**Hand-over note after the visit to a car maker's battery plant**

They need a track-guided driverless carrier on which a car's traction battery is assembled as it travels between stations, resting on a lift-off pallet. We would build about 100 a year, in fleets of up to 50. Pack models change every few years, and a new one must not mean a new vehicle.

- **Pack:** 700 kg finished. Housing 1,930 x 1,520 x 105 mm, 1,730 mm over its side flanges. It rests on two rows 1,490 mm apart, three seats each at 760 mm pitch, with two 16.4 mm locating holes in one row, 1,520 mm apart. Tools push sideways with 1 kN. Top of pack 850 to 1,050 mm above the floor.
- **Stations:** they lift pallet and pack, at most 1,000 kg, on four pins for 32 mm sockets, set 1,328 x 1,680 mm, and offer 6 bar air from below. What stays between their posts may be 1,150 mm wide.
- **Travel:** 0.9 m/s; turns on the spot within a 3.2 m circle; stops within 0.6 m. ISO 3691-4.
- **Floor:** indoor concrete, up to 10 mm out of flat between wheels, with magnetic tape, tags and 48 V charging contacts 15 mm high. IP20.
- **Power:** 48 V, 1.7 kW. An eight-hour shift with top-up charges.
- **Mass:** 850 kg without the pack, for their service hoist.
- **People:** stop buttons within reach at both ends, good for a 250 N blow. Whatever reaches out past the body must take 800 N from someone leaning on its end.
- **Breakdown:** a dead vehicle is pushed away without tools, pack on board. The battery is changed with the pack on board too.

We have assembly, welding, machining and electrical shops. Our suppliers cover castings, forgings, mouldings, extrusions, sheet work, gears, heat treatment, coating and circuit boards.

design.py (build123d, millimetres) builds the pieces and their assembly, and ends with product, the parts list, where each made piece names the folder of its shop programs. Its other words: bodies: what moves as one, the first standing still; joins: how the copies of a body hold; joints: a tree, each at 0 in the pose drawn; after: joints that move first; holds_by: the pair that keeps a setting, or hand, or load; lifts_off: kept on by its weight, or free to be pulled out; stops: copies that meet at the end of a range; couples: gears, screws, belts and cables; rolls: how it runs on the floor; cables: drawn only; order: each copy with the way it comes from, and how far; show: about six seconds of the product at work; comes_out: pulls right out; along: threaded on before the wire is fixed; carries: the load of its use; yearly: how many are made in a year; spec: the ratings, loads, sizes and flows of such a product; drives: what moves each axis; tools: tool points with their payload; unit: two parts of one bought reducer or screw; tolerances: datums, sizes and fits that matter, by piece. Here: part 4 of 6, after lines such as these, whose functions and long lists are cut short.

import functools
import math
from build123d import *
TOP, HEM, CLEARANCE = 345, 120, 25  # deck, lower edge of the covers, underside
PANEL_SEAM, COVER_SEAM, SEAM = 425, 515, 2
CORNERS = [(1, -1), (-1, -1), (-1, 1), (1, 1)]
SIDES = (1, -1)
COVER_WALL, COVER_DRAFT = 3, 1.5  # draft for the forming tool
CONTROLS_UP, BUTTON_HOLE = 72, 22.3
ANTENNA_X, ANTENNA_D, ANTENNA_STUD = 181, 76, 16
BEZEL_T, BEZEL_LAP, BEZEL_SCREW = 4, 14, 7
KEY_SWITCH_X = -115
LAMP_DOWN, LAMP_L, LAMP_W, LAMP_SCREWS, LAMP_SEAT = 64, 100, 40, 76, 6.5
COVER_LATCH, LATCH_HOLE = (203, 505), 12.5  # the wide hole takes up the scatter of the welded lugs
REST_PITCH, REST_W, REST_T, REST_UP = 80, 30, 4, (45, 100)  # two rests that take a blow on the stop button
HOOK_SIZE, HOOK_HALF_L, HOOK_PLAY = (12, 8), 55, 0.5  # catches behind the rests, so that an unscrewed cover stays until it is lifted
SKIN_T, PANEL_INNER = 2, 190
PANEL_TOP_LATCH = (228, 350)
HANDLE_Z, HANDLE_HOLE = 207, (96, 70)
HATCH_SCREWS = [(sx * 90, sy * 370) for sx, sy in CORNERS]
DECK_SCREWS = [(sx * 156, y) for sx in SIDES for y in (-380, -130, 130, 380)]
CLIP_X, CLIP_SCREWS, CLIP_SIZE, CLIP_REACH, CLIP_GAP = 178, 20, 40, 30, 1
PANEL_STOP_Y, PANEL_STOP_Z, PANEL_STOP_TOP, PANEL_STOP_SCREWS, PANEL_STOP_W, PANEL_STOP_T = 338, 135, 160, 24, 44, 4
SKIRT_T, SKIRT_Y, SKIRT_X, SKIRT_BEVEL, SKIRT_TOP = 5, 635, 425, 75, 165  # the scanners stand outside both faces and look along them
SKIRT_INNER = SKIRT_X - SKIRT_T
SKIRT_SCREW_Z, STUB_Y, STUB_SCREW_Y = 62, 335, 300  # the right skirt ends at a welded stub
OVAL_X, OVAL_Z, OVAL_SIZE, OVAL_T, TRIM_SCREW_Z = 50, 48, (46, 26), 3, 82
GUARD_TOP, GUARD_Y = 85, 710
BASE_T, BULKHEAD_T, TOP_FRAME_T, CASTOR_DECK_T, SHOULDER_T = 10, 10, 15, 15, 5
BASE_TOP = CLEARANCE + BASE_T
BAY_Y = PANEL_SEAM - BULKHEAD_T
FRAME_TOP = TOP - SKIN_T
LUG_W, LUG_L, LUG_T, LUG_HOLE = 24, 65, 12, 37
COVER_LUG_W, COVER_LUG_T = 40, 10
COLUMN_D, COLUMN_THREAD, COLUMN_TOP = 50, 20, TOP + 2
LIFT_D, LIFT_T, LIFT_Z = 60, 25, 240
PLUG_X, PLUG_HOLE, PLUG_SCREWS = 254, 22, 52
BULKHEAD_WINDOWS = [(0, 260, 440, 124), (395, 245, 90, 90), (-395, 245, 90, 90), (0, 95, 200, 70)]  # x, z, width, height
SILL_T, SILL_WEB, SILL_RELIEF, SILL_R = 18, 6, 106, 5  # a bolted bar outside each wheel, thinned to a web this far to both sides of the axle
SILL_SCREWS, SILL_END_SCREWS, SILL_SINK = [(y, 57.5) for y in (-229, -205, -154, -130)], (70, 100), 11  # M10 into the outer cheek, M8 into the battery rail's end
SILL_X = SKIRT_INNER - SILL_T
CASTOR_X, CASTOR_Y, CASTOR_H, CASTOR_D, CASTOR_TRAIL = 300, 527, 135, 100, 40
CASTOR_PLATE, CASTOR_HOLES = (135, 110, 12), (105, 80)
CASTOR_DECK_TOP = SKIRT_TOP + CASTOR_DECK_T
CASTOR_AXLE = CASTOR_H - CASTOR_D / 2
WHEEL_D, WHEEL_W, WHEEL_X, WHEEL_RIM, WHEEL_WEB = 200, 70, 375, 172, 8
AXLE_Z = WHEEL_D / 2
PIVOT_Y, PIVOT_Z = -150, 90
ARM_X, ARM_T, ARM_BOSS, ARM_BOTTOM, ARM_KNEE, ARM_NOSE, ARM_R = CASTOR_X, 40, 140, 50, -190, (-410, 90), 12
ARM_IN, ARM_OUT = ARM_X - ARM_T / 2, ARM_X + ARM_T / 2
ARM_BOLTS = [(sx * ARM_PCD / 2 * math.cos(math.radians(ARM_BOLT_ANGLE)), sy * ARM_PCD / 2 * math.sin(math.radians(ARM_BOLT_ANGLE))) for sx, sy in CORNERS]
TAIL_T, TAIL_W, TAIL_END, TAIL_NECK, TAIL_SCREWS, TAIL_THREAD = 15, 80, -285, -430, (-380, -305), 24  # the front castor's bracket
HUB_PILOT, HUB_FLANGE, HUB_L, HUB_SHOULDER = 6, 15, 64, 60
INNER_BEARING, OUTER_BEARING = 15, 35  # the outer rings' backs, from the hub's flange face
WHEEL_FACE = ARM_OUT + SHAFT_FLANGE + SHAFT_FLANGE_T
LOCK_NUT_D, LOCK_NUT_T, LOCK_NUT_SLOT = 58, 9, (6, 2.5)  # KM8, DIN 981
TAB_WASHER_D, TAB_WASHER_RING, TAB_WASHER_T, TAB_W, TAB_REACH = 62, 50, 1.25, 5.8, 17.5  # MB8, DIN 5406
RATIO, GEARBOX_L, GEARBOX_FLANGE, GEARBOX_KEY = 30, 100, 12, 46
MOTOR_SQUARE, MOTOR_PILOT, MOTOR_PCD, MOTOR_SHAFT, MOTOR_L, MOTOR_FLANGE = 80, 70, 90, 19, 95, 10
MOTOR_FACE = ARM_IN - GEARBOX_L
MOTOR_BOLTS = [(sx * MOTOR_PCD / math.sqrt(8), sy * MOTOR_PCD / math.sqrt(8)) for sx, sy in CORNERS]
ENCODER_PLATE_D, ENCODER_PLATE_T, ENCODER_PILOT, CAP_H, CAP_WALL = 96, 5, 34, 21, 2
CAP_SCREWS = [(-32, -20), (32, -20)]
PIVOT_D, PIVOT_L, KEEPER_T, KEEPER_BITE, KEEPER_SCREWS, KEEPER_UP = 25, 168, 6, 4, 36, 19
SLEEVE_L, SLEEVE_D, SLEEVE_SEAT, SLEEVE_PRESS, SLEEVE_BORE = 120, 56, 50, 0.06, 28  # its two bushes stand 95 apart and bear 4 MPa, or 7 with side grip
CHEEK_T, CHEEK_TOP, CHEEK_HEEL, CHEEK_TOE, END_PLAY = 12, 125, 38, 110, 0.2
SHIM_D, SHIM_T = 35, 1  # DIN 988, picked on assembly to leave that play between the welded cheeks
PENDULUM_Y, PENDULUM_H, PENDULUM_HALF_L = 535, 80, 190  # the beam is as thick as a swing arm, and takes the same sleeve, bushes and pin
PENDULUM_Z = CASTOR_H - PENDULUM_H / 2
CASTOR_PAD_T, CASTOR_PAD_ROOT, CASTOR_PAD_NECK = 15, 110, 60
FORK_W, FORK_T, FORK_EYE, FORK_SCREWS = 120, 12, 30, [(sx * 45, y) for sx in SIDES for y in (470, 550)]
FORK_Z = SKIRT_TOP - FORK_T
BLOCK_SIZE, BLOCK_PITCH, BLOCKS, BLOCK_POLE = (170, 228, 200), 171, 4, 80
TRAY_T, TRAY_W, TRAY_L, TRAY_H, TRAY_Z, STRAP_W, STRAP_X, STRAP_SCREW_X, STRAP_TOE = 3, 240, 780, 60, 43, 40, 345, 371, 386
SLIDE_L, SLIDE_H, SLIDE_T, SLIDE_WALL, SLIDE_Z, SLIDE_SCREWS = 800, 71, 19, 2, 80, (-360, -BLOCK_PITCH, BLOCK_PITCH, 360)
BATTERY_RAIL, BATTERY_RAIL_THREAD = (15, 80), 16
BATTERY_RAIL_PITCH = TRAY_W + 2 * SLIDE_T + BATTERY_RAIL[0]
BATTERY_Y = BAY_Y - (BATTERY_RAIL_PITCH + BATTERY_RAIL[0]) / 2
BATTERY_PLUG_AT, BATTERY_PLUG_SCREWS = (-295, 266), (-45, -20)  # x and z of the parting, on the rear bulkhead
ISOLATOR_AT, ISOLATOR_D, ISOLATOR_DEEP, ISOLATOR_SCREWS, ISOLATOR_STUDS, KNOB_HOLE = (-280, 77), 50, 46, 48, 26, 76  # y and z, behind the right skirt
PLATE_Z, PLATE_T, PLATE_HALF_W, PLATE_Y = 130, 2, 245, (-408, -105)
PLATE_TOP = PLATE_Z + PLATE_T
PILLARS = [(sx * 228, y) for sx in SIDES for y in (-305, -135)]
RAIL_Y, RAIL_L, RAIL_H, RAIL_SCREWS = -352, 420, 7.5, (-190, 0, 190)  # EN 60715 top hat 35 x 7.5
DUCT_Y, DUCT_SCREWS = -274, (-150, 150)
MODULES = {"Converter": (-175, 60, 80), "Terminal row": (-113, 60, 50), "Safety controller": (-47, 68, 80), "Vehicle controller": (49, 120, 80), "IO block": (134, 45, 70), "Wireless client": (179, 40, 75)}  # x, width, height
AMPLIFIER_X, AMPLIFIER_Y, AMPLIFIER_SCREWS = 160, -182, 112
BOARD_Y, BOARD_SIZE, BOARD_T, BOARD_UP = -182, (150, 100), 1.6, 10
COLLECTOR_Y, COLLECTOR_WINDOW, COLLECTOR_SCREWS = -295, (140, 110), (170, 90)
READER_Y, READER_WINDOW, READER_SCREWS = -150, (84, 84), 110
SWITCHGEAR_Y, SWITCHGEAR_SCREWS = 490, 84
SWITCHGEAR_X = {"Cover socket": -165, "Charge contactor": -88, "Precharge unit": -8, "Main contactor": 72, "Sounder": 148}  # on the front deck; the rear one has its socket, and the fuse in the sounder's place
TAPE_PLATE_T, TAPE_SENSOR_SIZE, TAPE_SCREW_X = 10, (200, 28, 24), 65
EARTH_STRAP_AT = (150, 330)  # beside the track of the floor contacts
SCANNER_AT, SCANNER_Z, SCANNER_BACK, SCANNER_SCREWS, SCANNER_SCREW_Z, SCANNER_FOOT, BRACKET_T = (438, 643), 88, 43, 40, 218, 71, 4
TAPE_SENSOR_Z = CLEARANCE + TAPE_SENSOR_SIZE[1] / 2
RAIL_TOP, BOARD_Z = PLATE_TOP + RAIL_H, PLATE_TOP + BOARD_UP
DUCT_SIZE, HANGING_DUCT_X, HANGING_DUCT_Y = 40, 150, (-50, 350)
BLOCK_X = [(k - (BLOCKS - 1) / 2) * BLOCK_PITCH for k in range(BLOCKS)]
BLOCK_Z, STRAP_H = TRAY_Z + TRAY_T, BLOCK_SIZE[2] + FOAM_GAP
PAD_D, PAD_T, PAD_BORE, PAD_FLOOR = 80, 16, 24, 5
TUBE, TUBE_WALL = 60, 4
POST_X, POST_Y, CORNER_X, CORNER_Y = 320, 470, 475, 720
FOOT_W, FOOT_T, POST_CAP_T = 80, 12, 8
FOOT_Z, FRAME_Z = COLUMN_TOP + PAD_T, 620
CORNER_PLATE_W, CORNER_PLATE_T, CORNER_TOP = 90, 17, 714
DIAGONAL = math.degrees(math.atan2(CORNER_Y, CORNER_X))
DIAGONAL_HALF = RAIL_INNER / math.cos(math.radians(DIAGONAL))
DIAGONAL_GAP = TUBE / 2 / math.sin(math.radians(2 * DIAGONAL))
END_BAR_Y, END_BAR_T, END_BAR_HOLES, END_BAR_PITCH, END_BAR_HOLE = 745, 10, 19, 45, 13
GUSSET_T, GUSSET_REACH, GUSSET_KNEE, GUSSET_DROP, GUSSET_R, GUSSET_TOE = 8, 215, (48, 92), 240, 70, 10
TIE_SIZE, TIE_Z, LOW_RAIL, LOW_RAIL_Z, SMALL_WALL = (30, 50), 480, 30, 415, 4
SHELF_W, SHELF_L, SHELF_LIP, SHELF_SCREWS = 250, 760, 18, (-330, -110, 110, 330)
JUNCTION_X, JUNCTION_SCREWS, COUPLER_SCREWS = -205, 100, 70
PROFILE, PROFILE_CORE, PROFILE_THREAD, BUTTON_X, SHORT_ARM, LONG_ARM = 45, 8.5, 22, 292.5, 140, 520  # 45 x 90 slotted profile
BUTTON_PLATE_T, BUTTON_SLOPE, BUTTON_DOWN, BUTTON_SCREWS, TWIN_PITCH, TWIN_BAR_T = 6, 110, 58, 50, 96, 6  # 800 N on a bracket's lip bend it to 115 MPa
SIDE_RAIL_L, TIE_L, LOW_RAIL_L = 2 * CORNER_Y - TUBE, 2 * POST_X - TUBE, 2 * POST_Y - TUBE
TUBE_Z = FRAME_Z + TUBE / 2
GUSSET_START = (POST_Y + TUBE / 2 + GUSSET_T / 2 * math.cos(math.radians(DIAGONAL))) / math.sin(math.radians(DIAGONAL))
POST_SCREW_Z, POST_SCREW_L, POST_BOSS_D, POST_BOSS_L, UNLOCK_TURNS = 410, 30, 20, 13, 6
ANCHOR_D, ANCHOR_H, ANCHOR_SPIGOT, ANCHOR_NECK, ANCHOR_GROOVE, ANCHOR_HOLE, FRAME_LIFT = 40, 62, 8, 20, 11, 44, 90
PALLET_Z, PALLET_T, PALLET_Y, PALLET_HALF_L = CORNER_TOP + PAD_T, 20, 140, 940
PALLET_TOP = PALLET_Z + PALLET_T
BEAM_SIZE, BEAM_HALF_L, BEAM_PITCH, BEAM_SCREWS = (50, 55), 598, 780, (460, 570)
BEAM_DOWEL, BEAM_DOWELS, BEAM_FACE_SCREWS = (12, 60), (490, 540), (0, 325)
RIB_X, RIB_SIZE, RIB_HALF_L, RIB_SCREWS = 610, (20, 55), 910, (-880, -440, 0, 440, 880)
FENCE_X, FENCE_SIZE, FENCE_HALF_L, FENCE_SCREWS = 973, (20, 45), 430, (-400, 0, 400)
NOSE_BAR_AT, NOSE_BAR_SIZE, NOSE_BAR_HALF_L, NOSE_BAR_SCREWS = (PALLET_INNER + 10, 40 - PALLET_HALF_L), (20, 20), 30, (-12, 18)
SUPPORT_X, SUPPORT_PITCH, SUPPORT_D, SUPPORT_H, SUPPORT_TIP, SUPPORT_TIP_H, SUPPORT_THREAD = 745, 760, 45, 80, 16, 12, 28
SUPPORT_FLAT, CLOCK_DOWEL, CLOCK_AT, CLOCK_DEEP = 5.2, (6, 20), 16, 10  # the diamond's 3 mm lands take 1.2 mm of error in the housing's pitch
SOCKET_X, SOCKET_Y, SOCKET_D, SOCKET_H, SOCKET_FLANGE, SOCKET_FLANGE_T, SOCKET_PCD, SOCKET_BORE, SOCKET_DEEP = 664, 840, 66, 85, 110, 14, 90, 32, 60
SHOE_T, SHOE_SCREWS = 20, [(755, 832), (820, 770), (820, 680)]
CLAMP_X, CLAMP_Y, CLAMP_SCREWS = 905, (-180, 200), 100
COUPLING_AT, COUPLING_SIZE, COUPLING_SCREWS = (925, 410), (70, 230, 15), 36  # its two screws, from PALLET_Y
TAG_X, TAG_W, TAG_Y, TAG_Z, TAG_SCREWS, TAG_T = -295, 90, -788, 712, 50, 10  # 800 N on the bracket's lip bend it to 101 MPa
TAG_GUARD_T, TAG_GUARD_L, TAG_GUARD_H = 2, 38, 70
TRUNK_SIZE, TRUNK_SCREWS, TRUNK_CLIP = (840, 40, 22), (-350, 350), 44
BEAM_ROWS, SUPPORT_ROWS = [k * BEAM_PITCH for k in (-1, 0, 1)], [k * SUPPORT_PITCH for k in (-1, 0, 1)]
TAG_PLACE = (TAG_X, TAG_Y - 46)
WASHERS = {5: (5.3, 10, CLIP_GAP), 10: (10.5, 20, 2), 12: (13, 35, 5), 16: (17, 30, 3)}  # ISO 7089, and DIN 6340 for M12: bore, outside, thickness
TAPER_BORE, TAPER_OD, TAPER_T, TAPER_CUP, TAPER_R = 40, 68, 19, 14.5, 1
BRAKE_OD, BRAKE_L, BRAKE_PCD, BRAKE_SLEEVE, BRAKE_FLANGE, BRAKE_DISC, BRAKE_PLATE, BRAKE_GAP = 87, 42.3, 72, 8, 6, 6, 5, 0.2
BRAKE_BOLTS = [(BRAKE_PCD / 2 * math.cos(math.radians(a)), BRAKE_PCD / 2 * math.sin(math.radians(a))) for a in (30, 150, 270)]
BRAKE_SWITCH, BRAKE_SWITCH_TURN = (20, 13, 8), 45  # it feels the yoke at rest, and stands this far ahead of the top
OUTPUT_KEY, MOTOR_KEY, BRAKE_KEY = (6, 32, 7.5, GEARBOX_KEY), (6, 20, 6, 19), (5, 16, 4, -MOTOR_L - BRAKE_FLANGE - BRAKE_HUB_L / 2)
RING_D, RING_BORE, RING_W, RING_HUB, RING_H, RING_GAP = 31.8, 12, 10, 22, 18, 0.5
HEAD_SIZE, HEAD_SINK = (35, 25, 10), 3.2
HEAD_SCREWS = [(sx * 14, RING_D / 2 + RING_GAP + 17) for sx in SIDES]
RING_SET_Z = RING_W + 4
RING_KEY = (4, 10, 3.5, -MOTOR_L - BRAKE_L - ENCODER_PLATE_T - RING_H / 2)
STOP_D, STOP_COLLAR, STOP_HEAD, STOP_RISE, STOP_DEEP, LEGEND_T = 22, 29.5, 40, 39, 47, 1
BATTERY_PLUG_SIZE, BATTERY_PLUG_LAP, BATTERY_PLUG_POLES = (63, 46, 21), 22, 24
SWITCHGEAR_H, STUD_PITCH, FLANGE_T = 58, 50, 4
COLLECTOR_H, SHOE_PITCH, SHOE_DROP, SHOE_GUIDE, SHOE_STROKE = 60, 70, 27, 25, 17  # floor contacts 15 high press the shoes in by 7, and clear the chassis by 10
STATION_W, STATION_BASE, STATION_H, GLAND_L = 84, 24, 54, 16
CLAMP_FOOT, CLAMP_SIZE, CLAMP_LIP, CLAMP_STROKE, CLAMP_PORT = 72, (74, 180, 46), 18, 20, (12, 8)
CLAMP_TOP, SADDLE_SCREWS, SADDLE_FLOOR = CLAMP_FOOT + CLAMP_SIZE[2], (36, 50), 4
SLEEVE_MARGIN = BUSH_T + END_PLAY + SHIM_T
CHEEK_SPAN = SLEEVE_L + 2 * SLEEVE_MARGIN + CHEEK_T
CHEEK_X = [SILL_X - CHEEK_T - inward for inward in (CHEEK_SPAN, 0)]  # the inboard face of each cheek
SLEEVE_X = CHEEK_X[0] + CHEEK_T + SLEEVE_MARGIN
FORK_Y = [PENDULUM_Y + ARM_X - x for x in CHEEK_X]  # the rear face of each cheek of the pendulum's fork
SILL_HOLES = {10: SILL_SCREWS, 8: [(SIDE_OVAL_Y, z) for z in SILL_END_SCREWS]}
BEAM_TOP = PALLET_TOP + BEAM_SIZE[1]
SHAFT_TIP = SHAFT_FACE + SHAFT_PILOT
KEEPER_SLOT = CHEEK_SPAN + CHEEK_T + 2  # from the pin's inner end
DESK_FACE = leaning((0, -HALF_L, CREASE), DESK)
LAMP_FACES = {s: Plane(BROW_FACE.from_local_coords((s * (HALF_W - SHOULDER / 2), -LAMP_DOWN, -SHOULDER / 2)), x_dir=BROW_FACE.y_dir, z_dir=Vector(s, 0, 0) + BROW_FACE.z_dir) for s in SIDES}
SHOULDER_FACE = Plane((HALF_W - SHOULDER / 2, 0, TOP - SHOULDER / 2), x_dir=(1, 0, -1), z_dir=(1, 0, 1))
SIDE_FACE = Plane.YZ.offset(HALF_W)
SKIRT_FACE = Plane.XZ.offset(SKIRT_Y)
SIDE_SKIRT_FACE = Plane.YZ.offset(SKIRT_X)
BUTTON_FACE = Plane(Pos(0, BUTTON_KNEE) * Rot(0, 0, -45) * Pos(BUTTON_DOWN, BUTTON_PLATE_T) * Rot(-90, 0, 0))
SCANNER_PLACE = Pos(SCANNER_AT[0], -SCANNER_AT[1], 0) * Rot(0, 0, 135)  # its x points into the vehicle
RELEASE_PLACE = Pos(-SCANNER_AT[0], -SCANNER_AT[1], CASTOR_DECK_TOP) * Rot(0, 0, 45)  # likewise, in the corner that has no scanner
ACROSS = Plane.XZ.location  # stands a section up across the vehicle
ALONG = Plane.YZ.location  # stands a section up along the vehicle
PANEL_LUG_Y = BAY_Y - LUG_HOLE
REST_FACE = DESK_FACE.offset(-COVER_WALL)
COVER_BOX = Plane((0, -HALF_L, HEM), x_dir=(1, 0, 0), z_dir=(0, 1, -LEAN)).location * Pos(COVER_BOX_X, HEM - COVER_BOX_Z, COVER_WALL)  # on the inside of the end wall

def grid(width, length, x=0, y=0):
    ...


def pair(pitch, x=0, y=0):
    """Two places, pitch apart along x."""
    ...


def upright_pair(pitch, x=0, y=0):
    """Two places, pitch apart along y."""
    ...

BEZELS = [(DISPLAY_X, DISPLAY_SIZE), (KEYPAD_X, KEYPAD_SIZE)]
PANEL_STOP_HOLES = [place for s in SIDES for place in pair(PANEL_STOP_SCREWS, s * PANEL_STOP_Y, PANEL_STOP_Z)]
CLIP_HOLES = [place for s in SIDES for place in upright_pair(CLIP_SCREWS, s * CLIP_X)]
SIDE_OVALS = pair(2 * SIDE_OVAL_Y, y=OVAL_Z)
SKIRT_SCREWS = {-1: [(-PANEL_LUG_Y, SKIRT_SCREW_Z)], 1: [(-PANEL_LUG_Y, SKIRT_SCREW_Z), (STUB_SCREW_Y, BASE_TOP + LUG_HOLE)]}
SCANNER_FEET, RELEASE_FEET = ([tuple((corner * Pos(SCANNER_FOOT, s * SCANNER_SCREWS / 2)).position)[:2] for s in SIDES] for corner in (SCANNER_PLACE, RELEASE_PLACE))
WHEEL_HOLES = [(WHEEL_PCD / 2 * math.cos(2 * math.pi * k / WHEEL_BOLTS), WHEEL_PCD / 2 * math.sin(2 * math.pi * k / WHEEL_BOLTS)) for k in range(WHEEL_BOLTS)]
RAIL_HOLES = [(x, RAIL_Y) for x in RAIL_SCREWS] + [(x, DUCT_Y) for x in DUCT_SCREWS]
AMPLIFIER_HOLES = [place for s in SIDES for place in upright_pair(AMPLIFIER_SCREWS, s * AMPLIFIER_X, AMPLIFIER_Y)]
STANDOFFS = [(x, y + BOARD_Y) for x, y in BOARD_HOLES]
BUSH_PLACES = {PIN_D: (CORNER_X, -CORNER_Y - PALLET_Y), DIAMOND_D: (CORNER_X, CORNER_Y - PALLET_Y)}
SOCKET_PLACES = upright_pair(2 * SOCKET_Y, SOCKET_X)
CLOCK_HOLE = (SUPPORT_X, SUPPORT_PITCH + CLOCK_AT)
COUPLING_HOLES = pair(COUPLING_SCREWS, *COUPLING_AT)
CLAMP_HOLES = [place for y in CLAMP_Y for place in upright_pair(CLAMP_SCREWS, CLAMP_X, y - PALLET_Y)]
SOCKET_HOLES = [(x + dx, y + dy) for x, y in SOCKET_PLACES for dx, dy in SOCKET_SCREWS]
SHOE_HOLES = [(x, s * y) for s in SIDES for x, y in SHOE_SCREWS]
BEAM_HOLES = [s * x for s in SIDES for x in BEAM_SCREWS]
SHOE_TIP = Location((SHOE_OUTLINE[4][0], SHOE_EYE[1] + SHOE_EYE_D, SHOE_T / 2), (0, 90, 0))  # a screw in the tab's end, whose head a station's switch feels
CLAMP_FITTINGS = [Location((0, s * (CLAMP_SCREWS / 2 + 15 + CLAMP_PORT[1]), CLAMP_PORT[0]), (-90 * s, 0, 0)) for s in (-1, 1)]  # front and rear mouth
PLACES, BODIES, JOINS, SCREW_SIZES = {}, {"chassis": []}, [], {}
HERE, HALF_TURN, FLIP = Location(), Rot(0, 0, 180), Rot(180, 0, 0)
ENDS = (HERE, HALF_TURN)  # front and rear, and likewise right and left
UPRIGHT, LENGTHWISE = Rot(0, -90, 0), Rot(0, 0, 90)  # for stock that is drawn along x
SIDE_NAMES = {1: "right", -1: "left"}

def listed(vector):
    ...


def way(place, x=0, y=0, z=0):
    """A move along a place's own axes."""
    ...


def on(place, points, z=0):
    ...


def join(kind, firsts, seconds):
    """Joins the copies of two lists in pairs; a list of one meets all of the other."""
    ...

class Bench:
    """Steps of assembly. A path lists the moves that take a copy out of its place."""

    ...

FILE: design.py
BATTERY_RAILS = [BATTERY_Y - s * BATTERY_RAIL_PITCH / 2 for s in SIDES]


def beside(s, x, thickness, y=0, z=0):
    """Where a plate stands on the right or the left, with its inboard face at x."""
    return Pos(x if s > 0 else -x - thickness, y, z)


def weld_chassis(line):
    base = line.fit("Base plate", Pos(0, 0, CLEARANCE))
    join("weld", line.push("Pillar", on(HERE, PILLARS, PLATE_Z), 100), base)
    cheeks = line.fit("Pivot cheek", [beside(s, x, CHEEK_T) * ALONG for s in SIDES for x in CHEEK_X], (0, 0, 150))
    lugs = line.fit("Lug", beside(1, SKIRT_INNER - LUG_T, LUG_T, STUB_SCREW_Y, BASE_TOP) * ALONG, (0, 0, 100))
    rails = line.push("Battery rail", [Pos(-SILL_X, y, BASE_TOP + BATTERY_RAIL[1] / 2) for y in BATTERY_RAILS], 150)
    join("weld", cheeks + lugs + rails, base)
    bulkheads = [line.push("Bulkhead", end * Pos(0, -BAY_Y, 0) * ACROSS, 100) for end in ENDS]
    join("weld", cheeks + line.fit("Lug", [beside(s, SKIRT_INNER - LUG_T, LUG_T, -BAY_Y, SKIRT_SCREW_Z) * Rot(0, 90, 0) for s in SIDES], (0, 0, 150)), bulkheads[0])
    stub = line.push("Skirt stub", Pos(SKIRT_INNER, 0, 0) * ALONG, 100)
    join("weld", stub, base + bulkheads[1])
    top = line.push("Top frame", Pos(0, 0, FRAME_TOP - TOP_FRAME_T), 100)
    for end, bulkhead in zip(ENDS, bulkheads):
        outward = way(end, y=-300)
        join("weld", bulkhead, base + top)
        for s, side in zip(SIDES, ENDS):
            lug = end * side * SHOULDER_FACE.location * (HERE if s > 0 else HALF_TURN) * Pos(0, -BAY_Y, -SKIN_T - LUG_T)
            join("weld", line.push("Lug", lug, 60), bulkhead)
        skirt = line.fit("End skirt", end * Pos(0, 0, CLEARANCE), outward)
        deck = line.fit("Castor deck", end * Pos(0, 0, SKIRT_TOP), outward)
        join("weld", bulkhead, skirt + deck)
        join("weld", skirt, deck)
        columns = [line.push(piece, place, 200)[0] for piece, place in zip(("Pin column", "Column"), on(end, pair(2 * POST_X, y=-POST_Y), COLUMN_TOP))]
        join("weld", columns + line.fit("Cover rest", [place * ALONG for place in on(end, pair(REST_PITCH))], (0, 0, 100)), deck)
        for side, column in zip(ENDS, columns):
            middle = end * Pos(0, -POST_Y, 0) * side
            plate = line.fit("Front shoulder" if end is HERE else "Rear shoulder", middle * ACROSS, (0, 0, 250))
            join("weld", plate, bulkhead + [column] + line.push("Lifting boss", middle * SIDE_FACE.location * Pos(0, LIFT_Z), 60))
        join("weld", line.push("Cover lug", on(end, pair(2 * COVER_LATCH[0], y=-PANEL_SEAM), TOP - COVER_WALL - COVER_LUG_T), 60), bulkhead)
        lid = line.fit("Guard lid", end * Pos(0, 0, GUARD_TOP - SKIRT_T), way(end, 150, -150))
        join("weld", lid, skirt + line.fit("Guard", end * Pos(0, 0, CLEARANCE), way(end, 150, -150)))
    lid = line.fit("Side guard lid", Pos(0, 0, GUARD_TOP - SKIRT_T), (150, 0, 0))
    join("weld", lid, stub + skirt + line.fit("Side guard", Pos(0, 0, CLEARANCE), (150, 0, 0)))


CASTORS = {f"{'front' if sy < 0 else 'rear'} {SIDE_NAMES[sx]}": (Pos(sx * CASTOR_X, sy * CASTOR_Y, CASTOR_H), f"{SIDE_NAMES[sx]} arm" if sy < 0 else "pendulum axle") for sx, sy in CORNERS}  # place, and the body that it is bolted to
CASTOR_HUB = Pos(0, CASTOR_TRAIL, -CASTOR_AXLE) * ALONG


def fit_castors(line):
    for name, (place, body) in CASTORS.items():
        line.unit([("Castor plate", place, body), ("Castor fork", place, f"{name} swivel"), ("Castor wheels", place * CASTOR_HUB, f"{name} castor")], (0, 0, -200))
        line.screws("Cap", 10, 25, on(place * FLIP, grid(*CASTOR_HOLES), CASTOR_PLATE[2]), body)


def fit_underside(line):
    strap = Pos(*EARTH_STRAP_AT, CLEARANCE - 2)
    line.fit("Earth strap", strap * ALONG, (0, 0, -60))
    line.screws("Button", 5, 10, [strap * FLIP])
    collector, reader = Pos(0, COLLECTOR_Y, BASE_TOP), Pos(0, READER_Y, BASE_TOP)
    line.unit([("Collector", collector), ("Collector shoe", on(collector, pair(SHOE_PITCH)))], (0, 0, 150), (600, 0, 0))
    line.screws("Cap", 6, 12, on(collector, grid(*COLLECTOR_SCREWS), FLANGE_T))
    line.push("Tag reader", reader, 350)
    line.screws("Cap", 6, 12, on(reader, pair(READER_SCREWS), FLANGE_T))


AXLES = {s: Pos(0, 0, AXLE_Z) * side * ALONG for s, side in zip(SIDES, ENDS)}  # z runs outward, y up
PIVOTS = {s: Pos(0, PIVOT_Y, PIVOT_Z - AXLE_Z) * AXLES[s] for s in SIDES}
MOTORS = {s: AXLES[s] * Pos(0, 0, MOTOR_FACE) for s in SIDES}
BRAKES = {s: MOTORS[s] * Pos(0, 0, -MOTOR_L) * Rot(0, 180, 0) for s in SIDES}
READERS = {s: BRAKES[s] * Pos(0, 0, BRAKE_L + ENCODER_PLATE_T) for s in SIDES}
BRAKE_SWITCHES = {s: BRAKES[s] * Rot(0, 0, -s * BRAKE_SWITCH_TURN) for s in SIDES}


def fit_key(bench, piece, key, shaft, body):
    return bench.fit(piece, shaft * Pos(key[2], 0, key[3]), way(shaft, x=30), body=body)


def fit_sleeve(bench, place, lever):
    sleeve = bench.push("Pivot sleeve", place, 80)
    join("press", sleeve, lever)
    for seat in (place * Pos(0, 0, SLEEVE_L), place * FLIP):
        join("press", bench.push("Pivot bush", seat, 50), sleeve)


def fit_pivot(bench, outer, open_side):
    """Shims, pin and keeper of a pivot; outer lies on the pin's axis, on the outside of the cheek that takes the keeper."""
    bench.fit("Pivot shim", [outer * Pos(0, 0, z) for z in (-CHEEK_SPAN, -CHEEK_T - SHIM_T)], (0, 0, open_side * 120))
    bench.push("Pivot pin", outer * Pos(0, 0, -KEEPER_SLOT), 260)
    keeper = outer * Pos(0, KEEPER_UP)
    bench.fit("Keeper", keeper, (0, 0, 30), way(outer, z=200))
    bench.screws("Cap", 6, 16, on(keeper, pair(KEEPER_SCREWS), KEEPER_T))


def build_drive(s):
    arm, wheel, rotor = (f"{SIDE_NAMES[s]} {part}" for part in ("arm", "wheel", "rotor"))
    axle, motor, brake, reader = AXLES[s], MOTORS[s], BRAKES[s], READERS[s]
    hub, gearbox, out = axle * Pos(0, 0, ARM_OUT), axle * Pos(0, 0, ARM_IN), Vector(s, 0, 0)

    hub_bench = Bench(arm)
    housing = hub_bench.fit("Hub housing", hub)
    seats = (hub * Pos(0, 0, OUTER_BEARING), hub * Pos(0, 0, INNER_BEARING) * FLIP)
    cones = [hub_bench.unit([("Bearing cup", seat), ("Bearing cone", seat, wheel)], way(seat, z=60))[1] for seat in seats]
    join("press", hub_bench.push("Shaft seal", hub * Pos(0, 0, HUB_L) * FLIP, -30), housing)
    shaft = hub_bench.push("Wheel shaft", hub, 120, wheel)
    join("press", cones, shaft)
    join("press", hub_bench.push("Shaft cap", hub * Pos(0, 0, SHAFT_TIP - 1), 30, wheel), shaft)  # shuts the way through the keyway to the bearings
    washer = hub * Pos(0, 0, INNER_BEARING - TAPER_T - TAB_WASHER_T)
    hub_bench.push("Tab washer", washer, -40, wheel)
    hub_bench.push("Lock nut", washer * Pos(0, 0, -LOCK_NUT_T), -40, wheel)

    gearbox_bench = Bench(arm)
    gearbox_bench.unit([("Gearbox case", gearbox), ("Gearbox output", gearbox, wheel), ("Gearbox input", gearbox, rotor)])
    fit_key(gearbox_bench, "Output key", OUTPUT_KEY, gearbox, wheel)

    motor_bench = Bench(arm)
    case = motor_bench.unit([("Motor case", motor), ("Motor stator", motor), ("Motor rotor", motor, rotor)])[:1]
    fit_key(motor_bench, "Motor key", MOTOR_KEY, motor, rotor)

    bench = Bench(arm)
    lever = bench.fit("Swing arm", Pos(s * ARM_X - ARM_T / 2, 0, AXLE_Z) * ALONG)
    fit_sleeve(bench, PIVOTS[s] * Pos(0, 0, SLEEVE_X), lever)
    bench.take(f"{SIDE_NAMES[s]} hub", hub_bench, out * 60)
    bench.screws("Cap", 10, 30, on(hub, ARM_BOLTS, HUB_FLANGE))
    bench.take(f"{SIDE_NAMES[s]} gearbox", gearbox_bench, out * -120)
    bench.screws("Cap", 10, 30, on(gearbox * FLIP, ARM_BOLTS, GEARBOX_FLANGE))
    bench.take(f"{SIDE_NAMES[s]} motor", motor_bench, out * -60)
    bench.screws("Cap", 6, 20, on(motor * FLIP, MOTOR_BOLTS, MOTOR_FLANGE))
    fit_key(bench, "Brake key", BRAKE_KEY, motor, rotor)
    bench.unit([("Brake body", brake), ("Brake armature", brake), ("Brake switch", BRAKE_SWITCHES[s]), ("Brake lever", brake, f"{SIDE_NAMES[s]} brake lever"), ("Brake disc", brake, rotor)], out * -90)
    bench.push("Encoder plate", brake * Pos(0, 0, BRAKE_L), 50)
    join("glue", bench.screws("Cap", 4, 55, on(reader, BRAKE_BOLTS)), case)  # threadlocker; all other screws in metal get it too
    fit_key(bench, "Ring key", RING_KEY, motor, rotor)
    bench.push("Encoder ring", reader, 40, rotor)
    bench.screws("Set", 3, 5, [reader * Location((0, RING_HUB / 2, RING_SET_Z), (-90, 0, 0))], rotor)
    bench.push("Encoder head", reader, 40)
    bench.screws("Cap", 3, 10, on(reader, HEAD_SCREWS, HEAD_SIZE[2] - HEAD_SINK))
    bench.push("Encoder cap", reader, 40)
    bench.screws("Cap", 4, 25, on(reader, CAP_SCREWS, CAP_H))
    return bench


def fit_drive(line, s):
    out, arm = Vector(s, 0, 0), f"{SIDE_NAMES[s]} arm"
    line.take(f"{SIDE_NAMES[s]} drive", build_drive(s), (0, 0, 80), out * 520)
    fit_pivot(line, PIVOTS[s] * Pos(0, 0, SILL_X), 1)
    bracket = Pos(s * ARM_X, 0, CASTOR_H)
    line.fit("Castor bracket", bracket, (0, 170, 0), out * 300, body=arm)
    line.screws("Cap", 12, 35, on(bracket, [(0, y) for y in TAIL_SCREWS], TAIL_T), arm)


def fit_pendulum(line):
    """The axle is pinned into its fork on the bench, and both go in from below."""
    axis = Pos(0, 0, PENDULUM_Z) * ACROSS  # z runs forward
    axle = Bench("pendulum axle")
    beam = axle.fit("Pendulum beam", Pos(-PENDULUM_HALF_L, PENDULUM_Y, PENDULUM_Z))
    join("weld", axle.fit("Castor pad", [Pos(0, 0, CASTOR_H), Pos(0, 0, CASTOR_H + CASTOR_PAD_T) * Rot(0, 180, 0)], (0, 0, 60)), beam)
    fit_sleeve(axle, axis * Pos(0, 0, CHEEK_T + SLEEVE_MARGIN - FORK_Y[0]), beam)
    fork = Bench()
    plate = fork.fit("Fork plate", Pos(0, 0, FORK_Z))
    join("weld", fork.fit("Fork cheek", [axis * Pos(0, 0, -y) for y in FORK_Y], (0, 0, -60)), plate)
    fork.take("pendulum axle", axle, (0, 0, -120))
    fit_pivot(fork, Pos(0, FORK_Y[0], 0) * HALF_TURN * axis, -1)
    line.take("pendulum fork", fork, (0, 0, -200))
    line.screws("Cap", 10, 25, on(HERE, FORK_SCREWS, CASTOR_DECK_TOP))


def fit_wheel(line, s):
    """With panel, skirt and sill off and the side jacked up, a wheel comes straight off its shaft."""
    wheel, face = f"{SIDE_NAMES[s]} wheel", AXLES[s] * Pos(0, 0, WHEEL_FACE)
    line.unit([("Wheel centre", face, wheel), ("Wheel tread", AXLES[s] * Pos(0, 0, WHEEL_X), wheel)], (s * 200, 0, 0))
    line.screws("Button", 8, 20, on(face, WHEEL_HOLES, WHEEL_WEB), wheel)  # their low heads clear the sill
    line.fit("Wheel sill" if s > 0 else "Left wheel sill", beside(s, SILL_X, SILL_T) * ALONG, (s * 120, 0, 0))
    for d, places in SILL_HOLES.items():
        line.screws("Cap", d, 20, on(AXLES[s], [(s * y, z - AXLE_Z) for y, z in places], SKIRT_INNER - SILL_SINK))


SWITCHGEAR = {name: Pos(x, -SWITCHGEAR_Y, CASTOR_DECK_TOP) for name, x in SWITCHGEAR_X.items()}
COVER_SOCKET = SWITCHGEAR.pop("Cover socket")
SWITCHGEAR["Main fuse"] = HALF_TURN * SWITCHGEAR["Sounder"]
ISOLATOR = Pos(CHEEK_X[1] + CHEEK_T, *ISOLATOR_AT) * ALONG
ISOLATOR_POLES = [place * FLIP * LENGTHWISE for place in on(ISOLATOR, pair(ISOLATOR_STUDS), -ISOLATOR_DEEP)]
BATTERY_PLUG = Pos(BATTERY_PLUG_AT[0], BAY_Y, BATTERY_PLUG_AT[1]) * ACROSS * HALF_TURN
TAPE_SENSOR = Pos(0, SKIRT_T + TAPE_PLATE_T - SKIRT_Y, TAPE_SENSOR_Z) * Rot(-90, 0, 0)


def studs(name):
    """The feet of a unit's two studs; the one nearer the bulkhead comes first."""
    return on(SWITCHGEAR[name], upright_pair(STUD_PITCH), SWITCHGEAR_H)

def fit_controls(line):
    bench, top = Bench(), Pos(0, 0, PLATE_TOP)
    plate = bench.fit("Electrical plate", Pos(0, 0, PLATE_Z) * ALONG)
    join("press", bench.push("Clinch nut M4", [place * FLIP for place in on(HERE, RAIL_HOLES + AMPLIFIER_HOLES, PLATE_Z)], 30), plate)
    join("press", bench.push("Standoff", on(HERE, STANDOFFS, PLATE_Z), -30), plate)
    rail = bench.push("Top-hat rail", top * Pos(0, RAIL_Y), 30)
    bench.screws("Button", 4, 8, on(top, RAIL_HOLES[: len(RAIL_SCREWS)], 1))
    for name, (x, _, _) in MODULES.items():
        join("snap", bench.push(name, Pos(x, RAIL_Y, RAIL_TOP), 100), rail)
    bench.push("Plate duct", top * Pos(0, DUCT_Y), 100)
    bench.screws("Button", 4, 8, on(top, RAIL_HOLES[len(RAIL_SCREWS) :], 2))
    bench.push("Servo amplifier", on(top, pair(2 * AMPLIFIER_X, y=AMPLIFIER_Y)), 100)
    bench.screws("Button", 4, 10, on(top, AMPLIFIER_HOLES, FLANGE_T))
    bench.push("Output board", Pos(0, BOARD_Y, BOARD_Z), 100)
    bench.screws("Cap", 3, 6, on(HERE, STANDOFFS, BOARD_Z + BOARD_T))
    line.take("electrical plate", bench, (0, 0, 70), (-800, 0, 0))
    line.screws("Cap", 6, 12, on(top, PILLARS))
    frame = FRAME_TOP - TOP_FRAME_T
    for s in SIDES:
        join("glue", line.fit("Hanging duct", Pos(s * HANGING_DUCT_X, sum(HANGING_DUCT_Y) / 2, frame) * FLIP * LENGTHWISE, (0, 0, -50), (s * 60, 0, 0)), ["Top frame-1"])
    for k, end in enumerate(ENDS, 1):
        join("snap", line.push("Edge grommet", end * Pos(0, -BAY_Y, BULKHEAD_WINDOWS[0][1]) * ACROSS, 40), [f"Bulkhead-{k}"])


def fit_switchgear(line):
    line.unit([("Battery socket", BATTERY_PLUG), ("Battery plug", BATTERY_PLUG)], (0, -40, 0), (-300, 0, 0))
    line.screws("Cap", 5, 30, on(BATTERY_PLUG, [(x, 0) for x in BATTERY_PLUG_SCREWS], BATTERY_PLUG_SIZE[2]))
    bench = Bench()
    isolator = bench.fit("Isolator", ISOLATOR)
    join("press", bench.push("Terminal boot", ISOLATOR_POLES, 30), isolator)
    line.take("isolator", bench, (150, 0, 0))
    line.screws("Cap", 5, 12, on(ISOLATOR, grid(ISOLATOR_SCREWS, ISOLATOR_SCREWS), FLANGE_T))
    for end in ENDS:
        line.fit("Cover socket", end * COVER_SOCKET, way(end, y=-300))
        line.screws("Cap", 5, 12, on(end * COVER_SOCKET, upright_pair(SWITCHGEAR_SCREWS), FLANGE_T))
    for name, place in SWITCHGEAR.items():
        unit = line.push(name, place, 200)
        line.screws("Cap", 5, 12, on(place, upright_pair(SWITCHGEAR_SCREWS), FLANGE_T))
        if name != "Sounder":
            join("press", line.push("Terminal boot", studs(name), 120), unit)


def fit_sensors(line, end, name):
    bench, skirt = Bench(), end * SKIRT_FACE.location
    bench.fit("Tape plate", skirt * Pos(0, 0, -SKIRT_T - TAPE_PLATE_T))
    bench.push("Tape sensor", end * TAPE_SENSOR, 40)
    bench.screws("Cap", 4, 30, on(end * TAPE_SENSOR, pair(2 * TAPE_SCREW_X), TAPE_SENSOR_SIZE[2]))
    line.take(f"{name} tape sensor", bench, (0, 0, -120))
    line.screws("Button", 6, 12, on(skirt, pair(2 * OVAL_X, y=TRIM_SCREW_Z)))
    line.push("Oval washer", on(skirt, pair(2 * OVAL_X, y=OVAL_Z)), 50)
    line.screws("Button", 8, 16, on(skirt, pair(2 * OVAL_X, y=OVAL_Z), OVAL_T))
    bench, corner = Bench(), end * SCANNER_PLACE
    bench.unit([("Scanner", corner), ("Scanner optics", corner), ("Scanner display", corner)])
    bench.fit("Scanner bracket", corner * Pos(0, 0, CASTOR_DECK_TOP) * ACROSS, way(corner, x=60))
    bench.screws("Cap", 5, 12, on(corner * Plane.YZ.location, pair(SCANNER_SCREWS, y=SCANNER_SCREW_Z), SCANNER_BACK + BRACKET_T))
    line.take(f"{name} scanner", bench, (0, 0, 280))
    line.screws("Cap", 6, 16, on(end, SCANNER_FEET, CASTOR_DECK_TOP + BRACKET_T))


def fit_release(line):
    bench = Bench()
    bench.fit("Release bracket", RELEASE_PLACE)
    bench.unit([("Release guide", RELEASE_PLACE), ("Release handle", RELEASE_PLACE, "release handle")], (0, 0, -60))
    bench.push("Thin nut M16", RELEASE_PLACE * Pos(0, 0, BRACKET_T), 40)
    line.take("brake release", bench, (0, 0, 280))
    line.screws("Cap", 6, 16, on(HERE, RELEASE_FEET, CASTOR_DECK_TOP + BRACKET_T))


BLOCK_POLES = [on(Pos(x, BATTERY_Y, BLOCK_Z + BLOCK_SIZE[2]), upright_pair(2 * BLOCK_POLE)) for x in BLOCK_X]
BLOCK_POLES[-1][0] *= LENGTHWISE  # the minus lead leaves toward the bulkhead


def fit_battery(line):
    slides = [Pos(0, y + s * BATTERY_RAIL[0] / 2, SLIDE_Z) * Rot(-90 * s, 0, 0) for s, y in zip(SIDES, BATTERY_RAILS)]
    holes, floor = [(x, 0) for x in SLIDE_SCREWS], Pos(0, BATTERY_Y, TRAY_Z)
    bench = Bench()
    tray = bench.fit("Battery tray", floor * ALONG)
    join("weld", bench.fit("Tray end", [floor * Pos(x, 0, 0) * ALONG for x in (TRAY_L / 2, -TRAY_L / 2 - TRAY_T)], (0, 0, 100)), tray)
    join("press", bench.push("Clinch nut M5", on(floor * FLIP, pair(2 * STRAP_SCREW_X)), 30), tray)
    for slide in slides:
        line.fit("Slide channel", slide, (-900, 0, 0))
        line.screws("Button", 5, 10, on(slide, holes, SLIDE_WALL))
        join("press", bench.push("Clinch nut M5", on(slide, holes, SLIDE_T + TRAY_T), 30), tray)
        bench.push("Slide runner", slide, -40)
        bench.screws("Button", 5, 8, [place * FLIP for place in on(slide, holes, SLIDE_T - SLIDE_WALL)])
    blocks = bench.push("Battery block", [Pos(x, BATTERY_Y, BLOCK_Z) for x in BLOCK_X], 170)
    join("rests", blocks, tray)
    padded = Bench()
    strap = padded.fit("Battery strap", Pos(0, BATTERY_Y, BLOCK_Z) * ACROSS)
    join("glue", padded.push("Battery pad", Pos(0, BATTERY_Y, BLOCK_Z + STRAP_H) * FLIP, 30), strap)
    bench.take("battery strap", padded, (0, 0, 220))
    bench.screws("Button", 5, 10, on(floor, pair(2 * STRAP_SCREW_X), 2 * TRAY_T))
    for block, poles in zip(blocks, BLOCK_POLES):
        join("press", bench.push("Terminal boot", poles, 30), [block])
    line.take("battery", bench, (-900, 0, 0))


def control(x):
    """A place on the front control face."""
    return DESK_FACE.location * Pos(x, CONTROLS_UP)


def build_cover(end):
    bench = Bench()

    def bolts(face, points, head, length, seat):
        bench.screws(head, 4, length, on(face, points, seat))
        bench.push("Locking nut M4", [place * FLIP for place in on(face, points, -COVER_WALL)], 25)

    def switch(name, parts, place, panel):
        bench.unit([(part, place) for part in parts], way(place, z=40))
        bench.push(f"{name} nut", place * Pos(0, 0, -panel - 6), -25)
        bench.push(f"{name} contacts", place, -25)

    cover = bench.fit("Front cover" if end is HERE else "Rear cover", end)
    join("glue", bench.push("Cover hook", end * REST_FACE.location * Pos(-HOOK_HALF_L, REST_UP[1] + HOOK_PLAY + HOOK_SIZE[0] / 2, -HOOK_SIZE[1] / 2), -30), cover)
    join("glue", bench.push("Cover box", end * COVER_BOX, 120), cover)
    for face in LAMP_FACES.values():
        bench.push("Corner lamp", end * face.location, 40)
        bolts(end * face.location, pair(LAMP_SCREWS), "Cap", 16, LAMP_SEAT)
    bench.push("Legend disc", end * control(0), 30)
    switch("Stop button", ("Stop button body", "Stop button head"), end * control(0) * Pos(0, 0, LEGEND_T), LEGEND_T + COVER_WALL)
    if end is HERE:
        bench.push("Antenna", control(ANTENNA_X), 40)
        inside = control(ANTENNA_X) * Pos(0, 0, -COVER_WALL) * FLIP
        bench.push("Washer M16", inside, 30)
        bench.push("Thin nut M16", inside * Pos(0, 0, WASHERS[16][2]), 30)
    else:
        switch("Key switch", ("Key switch",), end * control(KEY_SWITCH_X), COVER_WALL)
        for name, (x, (width, height)) in zip(("Display", "Keypad"), BEZELS):
            place = end * control(x)
            bench.unit([(name, place), (f"{name} face", place)], way(place, z=60))
            bolts(place, grid(width - 2 * BEZEL_SCREW, height - 2 * BEZEL_SCREW), "Button", 14, BEZEL_T)
    return bench


DECK_PLUGS = {s: Pos(s * PLUG_X, POST_Y, TOP) for s in SIDES}


def fit_skin(line):
    deck = Pos(0, 0, FRAME_TOP)
    line.push("Deck", deck, 40)
    line.push("Hatch", deck, 40)
    line.screws("Button", 5, 10, on(HERE, DECK_SCREWS + HATCH_SCREWS, TOP))
    line.push("Washer M5", on(HERE, CLIP_HOLES, TOP), 30)
    line.push("Panel clip", [side * Pos(CLIP_X, 0, TOP + CLIP_GAP) for side in ENDS], 30)
    line.screws("Button", 5, 12, on(HERE, CLIP_HOLES, TOP + CLIP_GAP + SKIN_T))
    for s, side in zip(SIDES, ENDS):
        line.fit("Switch skirt" if s > 0 else "Side skirt", Pos(SKIRT_INNER if s > 0 else -SKIRT_X, 0, 0) * ALONG, (s * 100, 0, 0))
        skirt = side * SIDE_SKIRT_FACE.location
        line.push("Oval washer", on(skirt, SIDE_OVALS), 50)
        line.screws("Button", 8, 20, on(skirt, SIDE_OVALS, OVAL_T))
        line.screws("Button", 8, 16, on(skirt, [(s * y, z) for y, z in SKIRT_SCREWS[s]]))
        bench = Bench()
        panel = bench.fit("Side panel", side * ACROSS)
        join("snap", bench.push("Handle", side * SIDE_FACE.location * Pos(0, HANDLE_Z), 50), panel)
        bench.fit("Panel stop", [place * ACROSS for place in on(side, upright_pair(2 * PANEL_STOP_Y))], (0, 0, -60))
        bench.screws("Button", 4, 6, on(side * SIDE_FACE.location, PANEL_STOP_HOLES))
        line.take(f"{SIDE_NAMES[s]} panel", bench, (s * 340, 0, 0))
        line.push("Panel latch", on(side * SHOULDER_FACE.location, upright_pair(2 * PANEL_LUG_Y)), 30)
        line.push("Panel latch", on(side, upright_pair(2 * PANEL_TOP_LATCH[1], PANEL_TOP_LATCH[0]), TOP), 30)
        line.push("Deck socket", DECK_PLUGS[s], 40)
        line.screws("Cap", 4, 10, on(DECK_PLUGS[s], upright_pair(PLUG_SCREWS), FLANGE_T))
    for end, name in zip(ENDS, ("front", "rear")):
        line.push("Cover plug", end * COVER_SOCKET, 60)
        line.take(f"{name} cover", build_cover(end), (0, 0, 12), way(end, y=-320))
        line.push("Wing latch", on(end, pair(2 * COVER_LATCH[0], y=-COVER_LATCH[1]), TOP), 30)


def fit_pins(bench, places, seats):
    """The round and the diamond pin, each pressed through its pad into a reamed hole; the diamond is free along its place's y."""
    bench.push("Pin pad", places, 40)
    for piece, place, seat in zip(("Round pin", "Diamond pin"), places, seats):
        join("press", bench.push(piece, place * Pos(0, 0, PAD_T), 50), [seat])


def fit_seats(line):
    toward_round = Rot(0, 0, math.degrees(math.atan2(POST_X, POST_Y)))
    fit_pins(line, [end * Pos(POST_X, -POST_Y, COLUMN_TOP) * toward_round for end in ENDS], ["Pin column-1", "Pin column-2"])
    rests = [end * Pos(-POST_X, -POST_Y, COLUMN_TOP) for end in ENDS]
    line.push("Rest block", rests, 40)
    line.push("Anchor stud", [place * Pos(0, 0, PAD_T) for place in rests], 40)
    line.screws("Cap", 10, 90, [place * Pos(0, 0, PAD_T + ANCHOR_H) for place in rests])


JUNCTIONS = [Pos(JUNCTION_X, s * (POST_Y - TIE_SIZE[0] / 2), TIE_Z) * turn * ACROSS for s, turn in ((-1, HALF_TURN), (1, HERE))]
COUPLER = Pos(0, 0, FRAME_Z) * Rot(0, 0, DIAGONAL) * FLIP
# Button arms: the end of the frame, x as seen from that end, length, and the buttons with their places on the bracket
BUTTON_ARMS = [(HERE, -BUTTON_X, SHORT_ARM, {"stop": 0}), (HERE, BUTTON_X, SHORT_ARM, {"start": 0}), (HALF_TURN, -BUTTON_X, LONG_ARM, {"stop": TWIN_PITCH / 2, "start": -TWIN_PITCH / 2})]
BUTTONS = []
LOCKS = {f"{name} frame lock": end * Pos(-POST_X - TUBE / 2, -POST_Y, POST_SCREW_Z) * UPRIGHT for end, name in zip(ENDS, ("front", "rear"))}  # on the post's wall; z runs outward


def weld_frame(bench):
    seats = on(HERE, grid(2 * POST_X, 2 * POST_Y), FOOT_Z)
    feet = bench.fit("Locating foot", seats[0]) + [bench.push(piece, place, 40)[0] for piece, place in zip(("Rest foot", "Foot plate", "Rest foot"), seats[1:])]
    posts = bench.fit("Post", [place * Pos(0, 0, FOOT_T) * Rot(0, 0, turn) * UPRIGHT for place, turn in zip(seats, (-90, 0, 90, 180))], (0, 0, 60))
    join("weld", feet, posts)
    join("weld", [bench.push("Post boss", place, 40)[0] for place in LOCKS.values()], posts[1::2])
    rails = bench.fit("Low rail", [Pos(s * POST_X, -LOW_RAIL_L / 2, LOW_RAIL_Z) * LENGTHWISE for s in SIDES], (0, 0, 250))
    join("weld", rails + rails[::-1], posts)
    ties = bench.fit("Tie bar", [Pos(0, s * POST_Y, TIE_Z) * turn * Pos(-TIE_L / 2, 0) for s, turn in ((-1, HALF_TURN), (1, HERE))], (0, 0, 200))
    join("weld", [tie for tie in ties for _ in SIDES], posts)
    caps = bench.push("Post cap", on(HERE, grid(2 * POST_X, 2 * POST_Y), FRAME_Z - POST_CAP_T), 40)
    join("weld", caps, posts)
    rays = [Rot(0, 0, math.degrees(math.atan2(sy * CORNER_Y, sx * CORNER_X))) for sx, sy in CORNERS]
    long = bench.push("Long diagonal", rays[3] * Pos(-DIAGONAL_HALF, 0, TUBE_Z), 100)
    halves = bench.push("Half diagonal", [ray * Pos(DIAGONAL_GAP, 0, TUBE_Z) for ray in rays[::2]], 100)
    join("weld", halves, long)
    diagonals = [halves[0], *long, halves[1], *long]
    join("weld", diagonals, caps)
    gussets = [copy for ray in rays for copy in bench.fit("Gusset", ray * Pos(GUSSET_START, GUSSET_T / 2, FRAME_Z) * ACROSS, way(ray, x=250))]
    join("weld", gussets, diagonals)
    join("weld", gussets, posts)
    sides = bench.push("Side rail", [Pos(s * CORNER_X, -SIDE_RAIL_L / 2, TUBE_Z) * LENGTHWISE for s in SIDES], 100)
    corners = bench.fit("Corner post", [place * UPRIGHT for place in on(HERE, grid(2 * CORNER_X, 2 * CORNER_Y), FRAME_Z)], (0, 0, 100))
    join("weld", sides + sides[::-1], diagonals)
    join("weld", sides + sides[::-1], corners)
    join("weld", diagonals, corners)
    bars = bench.fit("End bar", [end * Pos(0, END_BAR_T - END_BAR_Y, TUBE_Z) * ACROSS for end in ENDS], (0, 0, 100))
    join("weld", [bar for bar in bars for _ in SIDES], corners)
    join("weld", bench.push("Arm stay", Pos(BUTTON_X, END_BAR_Y - END_BAR_T, TUBE_Z) * Rot(0, 0, -90), 100), bars[1:] + long)
    for (sx, _), place, post in zip(CORNERS, on(HERE, grid(2 * CORNER_X, 2 * CORNER_Y), CORNER_TOP - CORNER_PLATE_T), corners):
        join("weld", bench.push("Pin plate" if sx > 0 else "Corner plate", place, 40), [post])


def build_frame():
    bench = Bench("carrier frame")
    weld_frame(bench)
    shelf = Pos(-POST_X, 0, LOW_RAIL_Z + LOW_RAIL / 2)
    bench.fit("Shelf", shelf * ACROSS, (-300, 0, 0))
    bench.screws("Button", 4, 6, on(shelf, [(0, y) for y in SHELF_SCREWS], SKIN_T))
    for place in JUNCTIONS:
        bench.push("Junction box", place, 100)
        bench.screws("Button", 4, 8, on(place, pair(JUNCTION_SCREWS), FLANGE_T))
    bench.push("Data coupler", COUPLER, 100)
    bench.screws("Button", 4, 8, on(COUPLER, pair(COUPLER_SCREWS), FLANGE_T))
    for end, x, length, buttons in BUTTON_ARMS:
        root = end * Pos(x, -END_BAR_Y, TUBE_Z) * ACROSS
        bench.push("Short arm" if length == SHORT_ARM else "Long arm", root, 60)
        bench.push("Washer M10", on(root * FLIP, pair(PROFILE), END_BAR_T), 30)
        bench.screws("Button", 10, 30, on(root * FLIP, pair(PROFILE), END_BAR_T + WASHERS[10][2]))
        bar = TWIN_BAR_T * (len(buttons) > 1)
        if bar:
            bench.push("Twin bar", root * Pos(0, 0, length), 30)
        bracket, heads = end * Pos(x, -END_BAR_Y - length - bar, TUBE_Z) * HALF_TURN * ALONG, length + bar + BUTTON_PLATE_T
        bench.fit("Twin bracket" if bar else "Start bracket" if "start" in buttons else "Button bracket", bracket, way(bracket, x=60))
        bench.screws("Button", 10, 30 if bar else 20, on(root, pair(PROFILE), heads))
        if bar:
            bench.screws("Button", 10, 20, on(root, pair(3 * PROFILE), heads))
        for kind, seat in buttons.items():
            place = bracket * BUTTON_FACE.location * Pos(0, seat)
            parts = [("Station base", place), ("Station lid", place), ("Station head", place * Pos(0, 0, STATION_H))] if kind == "stop" else [("Start button", place), ("Start ring", place)]
            bench.unit(parts, way(place, z=60))
            bench.screws("Button", 4, 14, on(place * FLIP, upright_pair(BUTTON_SCREWS), BUTTON_PLATE_T))
            BUTTONS.append(place)
    fit_pins(bench, on(HERE, upright_pair(-2 * CORNER_Y, CORNER_X), CORNER_TOP), ["Pin plate-1", "Pin plate-2"])
    bench.push("Seat pad", on(HERE, upright_pair(2 * CORNER_Y, -CORNER_X), CORNER_TOP), 40)
    bench.screws("Cap", 10, 20, on(HERE, upright_pair(2 * CORNER_Y, -CORNER_X), CORNER_TOP + PAD_FLOOR))
    return bench


# Side clamps: the name of each jaw, and its place, whose x points outward
CLAMPS = {f"{end} {SIDE_NAMES[s]} clamp": Pos(0, y, PALLET_TOP) * side * Pos(CLAMP_X, 0) for s, side in zip(SIDES, ENDS) for end, y in zip(("front", "rear"), CLAMP_Y)}
COUPLINGS = {s: Pos(s * COUPLING_AT[0], PALLET_Y + COUPLING_AT[1], PALLET_Z) for s in SIDES}


def fittings(jaw):
    """The mouths of a clamp's two air fittings, the front one first."""
    return sorted((CLAMPS[jaw] * mouth for mouth in CLAMP_FITTINGS), key=lambda place: place.position.Y)


def build_pallet():
    bench = Bench("pallet")
    under, top = Pos(0, PALLET_Y, PALLET_Z), Pos(0, PALLET_Y, PALLET_TOP)

    def both(points):
        return [(s * x, y) for s in SIDES for x, y in points]

    def from_below(points, face=under, drop=0):
        return [place * FLIP for place in on(face, points, -drop)]

    plates = bench.fit("Pallet plate", under) + bench.fit("Pallet plate", top * Rot(0, 180, 0), (-100, 0, 0))
    beams = on(top, [(-BEAM_HALF_L, y) for y in BEAM_ROWS], BEAM_SIZE[1] / 2)
    bench.push("Front beam", beams[0], 80)
    bench.push("Cross beam", beams[1:], 80)
    bench.screws("Cap", 10, 70, on(top, [(x, y) for x in BEAM_HOLES for y in BEAM_ROWS], BEAM_SIZE[1]))
    # Squared and bolted, the pallet goes to the drill: each dowel hole is drilled and reamed through beam and plate together
    dowels = [(x, y) for x in BEAM_DOWELS for y in BEAM_ROWS]
    join("press", bench.push("Beam dowel", on(under, both(dowels), 2), 90), [plate for plate in plates for _ in dowels])
    for piece, place in zip(("Front bush", "Rear bush"), BUSH_PLACES.values()):
        join("press", bench.push(piece, on(under, both([place])), 60), plates)
    for piece, (x, y), (_, height), half, screws in (("Pallet rib", (RIB_X, 0), RIB_SIZE, RIB_HALF_L, RIB_SCREWS), ("Pallet fence", (FENCE_X, 0), FENCE_SIZE, FENCE_HALF_L, FENCE_SCREWS),
                                                     ("Nose bar", NOSE_BAR_AT, NOSE_BAR_SIZE, NOSE_BAR_HALF_L, NOSE_BAR_SCREWS)):
        bench.push(piece, [place * LENGTHWISE for place in on(top, pair(2 * x, y=y - half), height / 2)], 80)
        bench.screws("Cap", 8, height + 15, on(top, both([(x, y + along) for along in screws]), height))
    join("press", bench.push("Clock dowel", top * Pos(*CLOCK_HOLE, CLOCK_DEEP - 2 - CLOCK_DOWEL[1]), 40), plates[:1])
    supports = both([(SUPPORT_X, y) for y in SUPPORT_ROWS])
    for piece, place in zip(("Support pin", "Support rest", "Support diamond", *["Support rest"] * 3), on(top, supports)):
        bench.push(piece, place, 80)
    bench.push("Washer M12", from_below(supports), 30)
    bench.screws("Cap", 12, 30, from_below(supports, drop=WASHERS[12][2]))
    bench.push("Station socket", [place for side in ENDS for place in on(under * side, SOCKET_PLACES)], -120)
    bench.screws("Cap", 8, 30, from_below(both(SOCKET_HOLES), drop=SOCKET_FLANGE_T))
    shoes = [place for side in ENDS for place in (under * side * Pos(0, 0, -SHOE_T), under * side * FLIP)]
    bench.fit("Docking shoe", shoes, (0, 0, -60))
    for wing in (shoes[:2], shoes[2:]):
        bench.screws("Cap", 6, 12, [shoe * SHOE_TIP for shoe in wing])
    bench.screws("Cap", 8, 35, from_below(both(SHOE_HOLES), drop=SHOE_T))
    for jaw, place in CLAMPS.items():
        foot = bench.unit([("Clamp foot", place), ("Clamp body", place, jaw), ("Clamp saddle", place, jaw)], (0, 0, 100))[:1]
        bench.screws("Button", 6, 16, on(place, grid(*SADDLE_SCREWS), CLAMP_TOP + SADDLE_FLOOR), jaw)
        if jaw.startswith("front"):  # the air line ends here
            join("press", bench.push("Blanking plug", fittings(jaw)[0], 40), foot)
    bench.screws("Cap", 8, 35, from_below(both(CLAMP_HOLES)))
    bench.push("Air coupling", list(COUPLINGS.values()), -80)
    bench.screws("Cap", 8, 30, from_below(both(COUPLING_HOLES), drop=COUPLING_SIZE[2]))
    front = PALLET_Y - BEAM_PITCH
    bench.screws("Button", 6, 12, [Pos(x, front - BEAM_SIZE[0] / 2, PALLET_TOP + BEAM_SIZE[1] / 2) * ACROSS for x in BEAM_FACE_SCREWS])
    bench.fit("Tag bracket", Pos(TAG_X, 0, 0) * ALONG, (0, 0, 120))
    bench.screws("Cap", 6, 20, on(HERE, pair(TAG_SCREWS, TAG_X, front), BEAM_TOP + TAG_T))
    bench.fit("Tag guard", Pos(*TAG_PLACE, TAG_Z + TAG_T) * ACROSS, (0, 0, 120))
    bench.push("Data tag", Pos(*TAG_PLACE, TAG_Z + TAG_T + TAG_GUARD_T), 120)
    bench.screws("Button", 5, 20, from_below(pair(TAG_SCREWS, *TAG_PLACE), Pos(0, 0, TAG_Z)))
    bench.push("Trunking", Pos(0, front, PALLET_TOP), -60)
    bench.screws("Button", 5, 10, from_below([(x, -BEAM_PITCH) for x in TRUNK_SCREWS], top, 2))
    return bench


LINE = Bench()
weld_chassis(LINE)
fit_underside(LINE)
fit_drive(LINE, 1)
fit_drive(LINE, -1)
fit_pendulum(LINE)
fit_castors(LINE)
fit_controls(LINE)
fit_switchgear(LINE)
fit_sensors(LINE, HERE, "front")
fit_sensors(LINE, HALF_TURN, "rear")
fit_release(LINE)
fit_battery(LINE)
fit_wheel(LINE, 1)
fit_wheel(LINE, -1)
fit_skin(LINE)
fit_seats(LINE)
LINE.take("carrier frame", build_frame(), (0, 0, 120))
for lock, boss in LOCKS.items():
    LINE.screws("Cap", 10, POST_SCREW_L, [boss * Pos(0, 0, POST_BOSS_L)], lock)
LINE.fit("Deck plug", list(DECK_PLUGS.values()), (0, 0, 20), (0, 100, 0))
LINE.take("pallet", build_pallet(), (0, 0, 120))
SUPPORTS = [copy for copy in BODIES["pallet"] if copy.startswith("Support")]
OPEN_JAWS = {copy: listed(way(place, x=CLAMP_STROKE)) for jaw, place in CLAMPS.items() for copy in BODIES[jaw]}
join("rests", LINE.fit("Battery housing", HERE, (0, 0, 120), body="pallet", aside=OPEN_JAWS), SUPPORTS)


# The small plugs on the leads and the cable ties are left out

RED, DARK, ORANGE, GREEN, GREY, VIOLET, SAFETY = (f"{colour} rubber" for colour in ("red", "black", "orange", "green", "#9aa3b0", "#7a4aa0", "yellow"))
HEAVY, SIGNAL, BEND = 9, 5, 3.3  # 16 mm2 single core, signal cable, and the bending radius in diameters


def cable(d, finish, *legs, bend=BEND):
    """A cable along straight runs with rounded corners. A leg is a list of points, led by its body unless that is the chassis; between legs the cable hangs free."""
    through = []
    for leg in legs:
        body, points = (leg[0], leg[1:]) if isinstance(leg[0], str) else ("chassis", leg)
        points = [Vector(point) for point in points]
        ways = [(b - a).normalized() for a, b in zip(points, points[1:])]
        stations = [(points[0], ways[0])]
        for corner, before, after in zip(points[1:], ways, ways[1:]):
            back = bend * d * math.tan(math.radians(before.get_angle(after)) / 2)
            stations += [(corner - before * back, before), (corner + after * back, after)] if back > 0.2 else []
        through += [[body, listed(point), listed(heading)] for point, heading in [*stations, (points[-1], ways[-1])]]
    return {"d": d, "finish": finish, "through": through}


def lead(place, reach, axis=(0, 0, 1)):
    """The last two points of a cable that ends on a place, which it meets along one of the place's axes."""
    return [place.position + way(place, *axis) * reach, place.position]


def level(point, z):
    return (point[0], point[1], z)
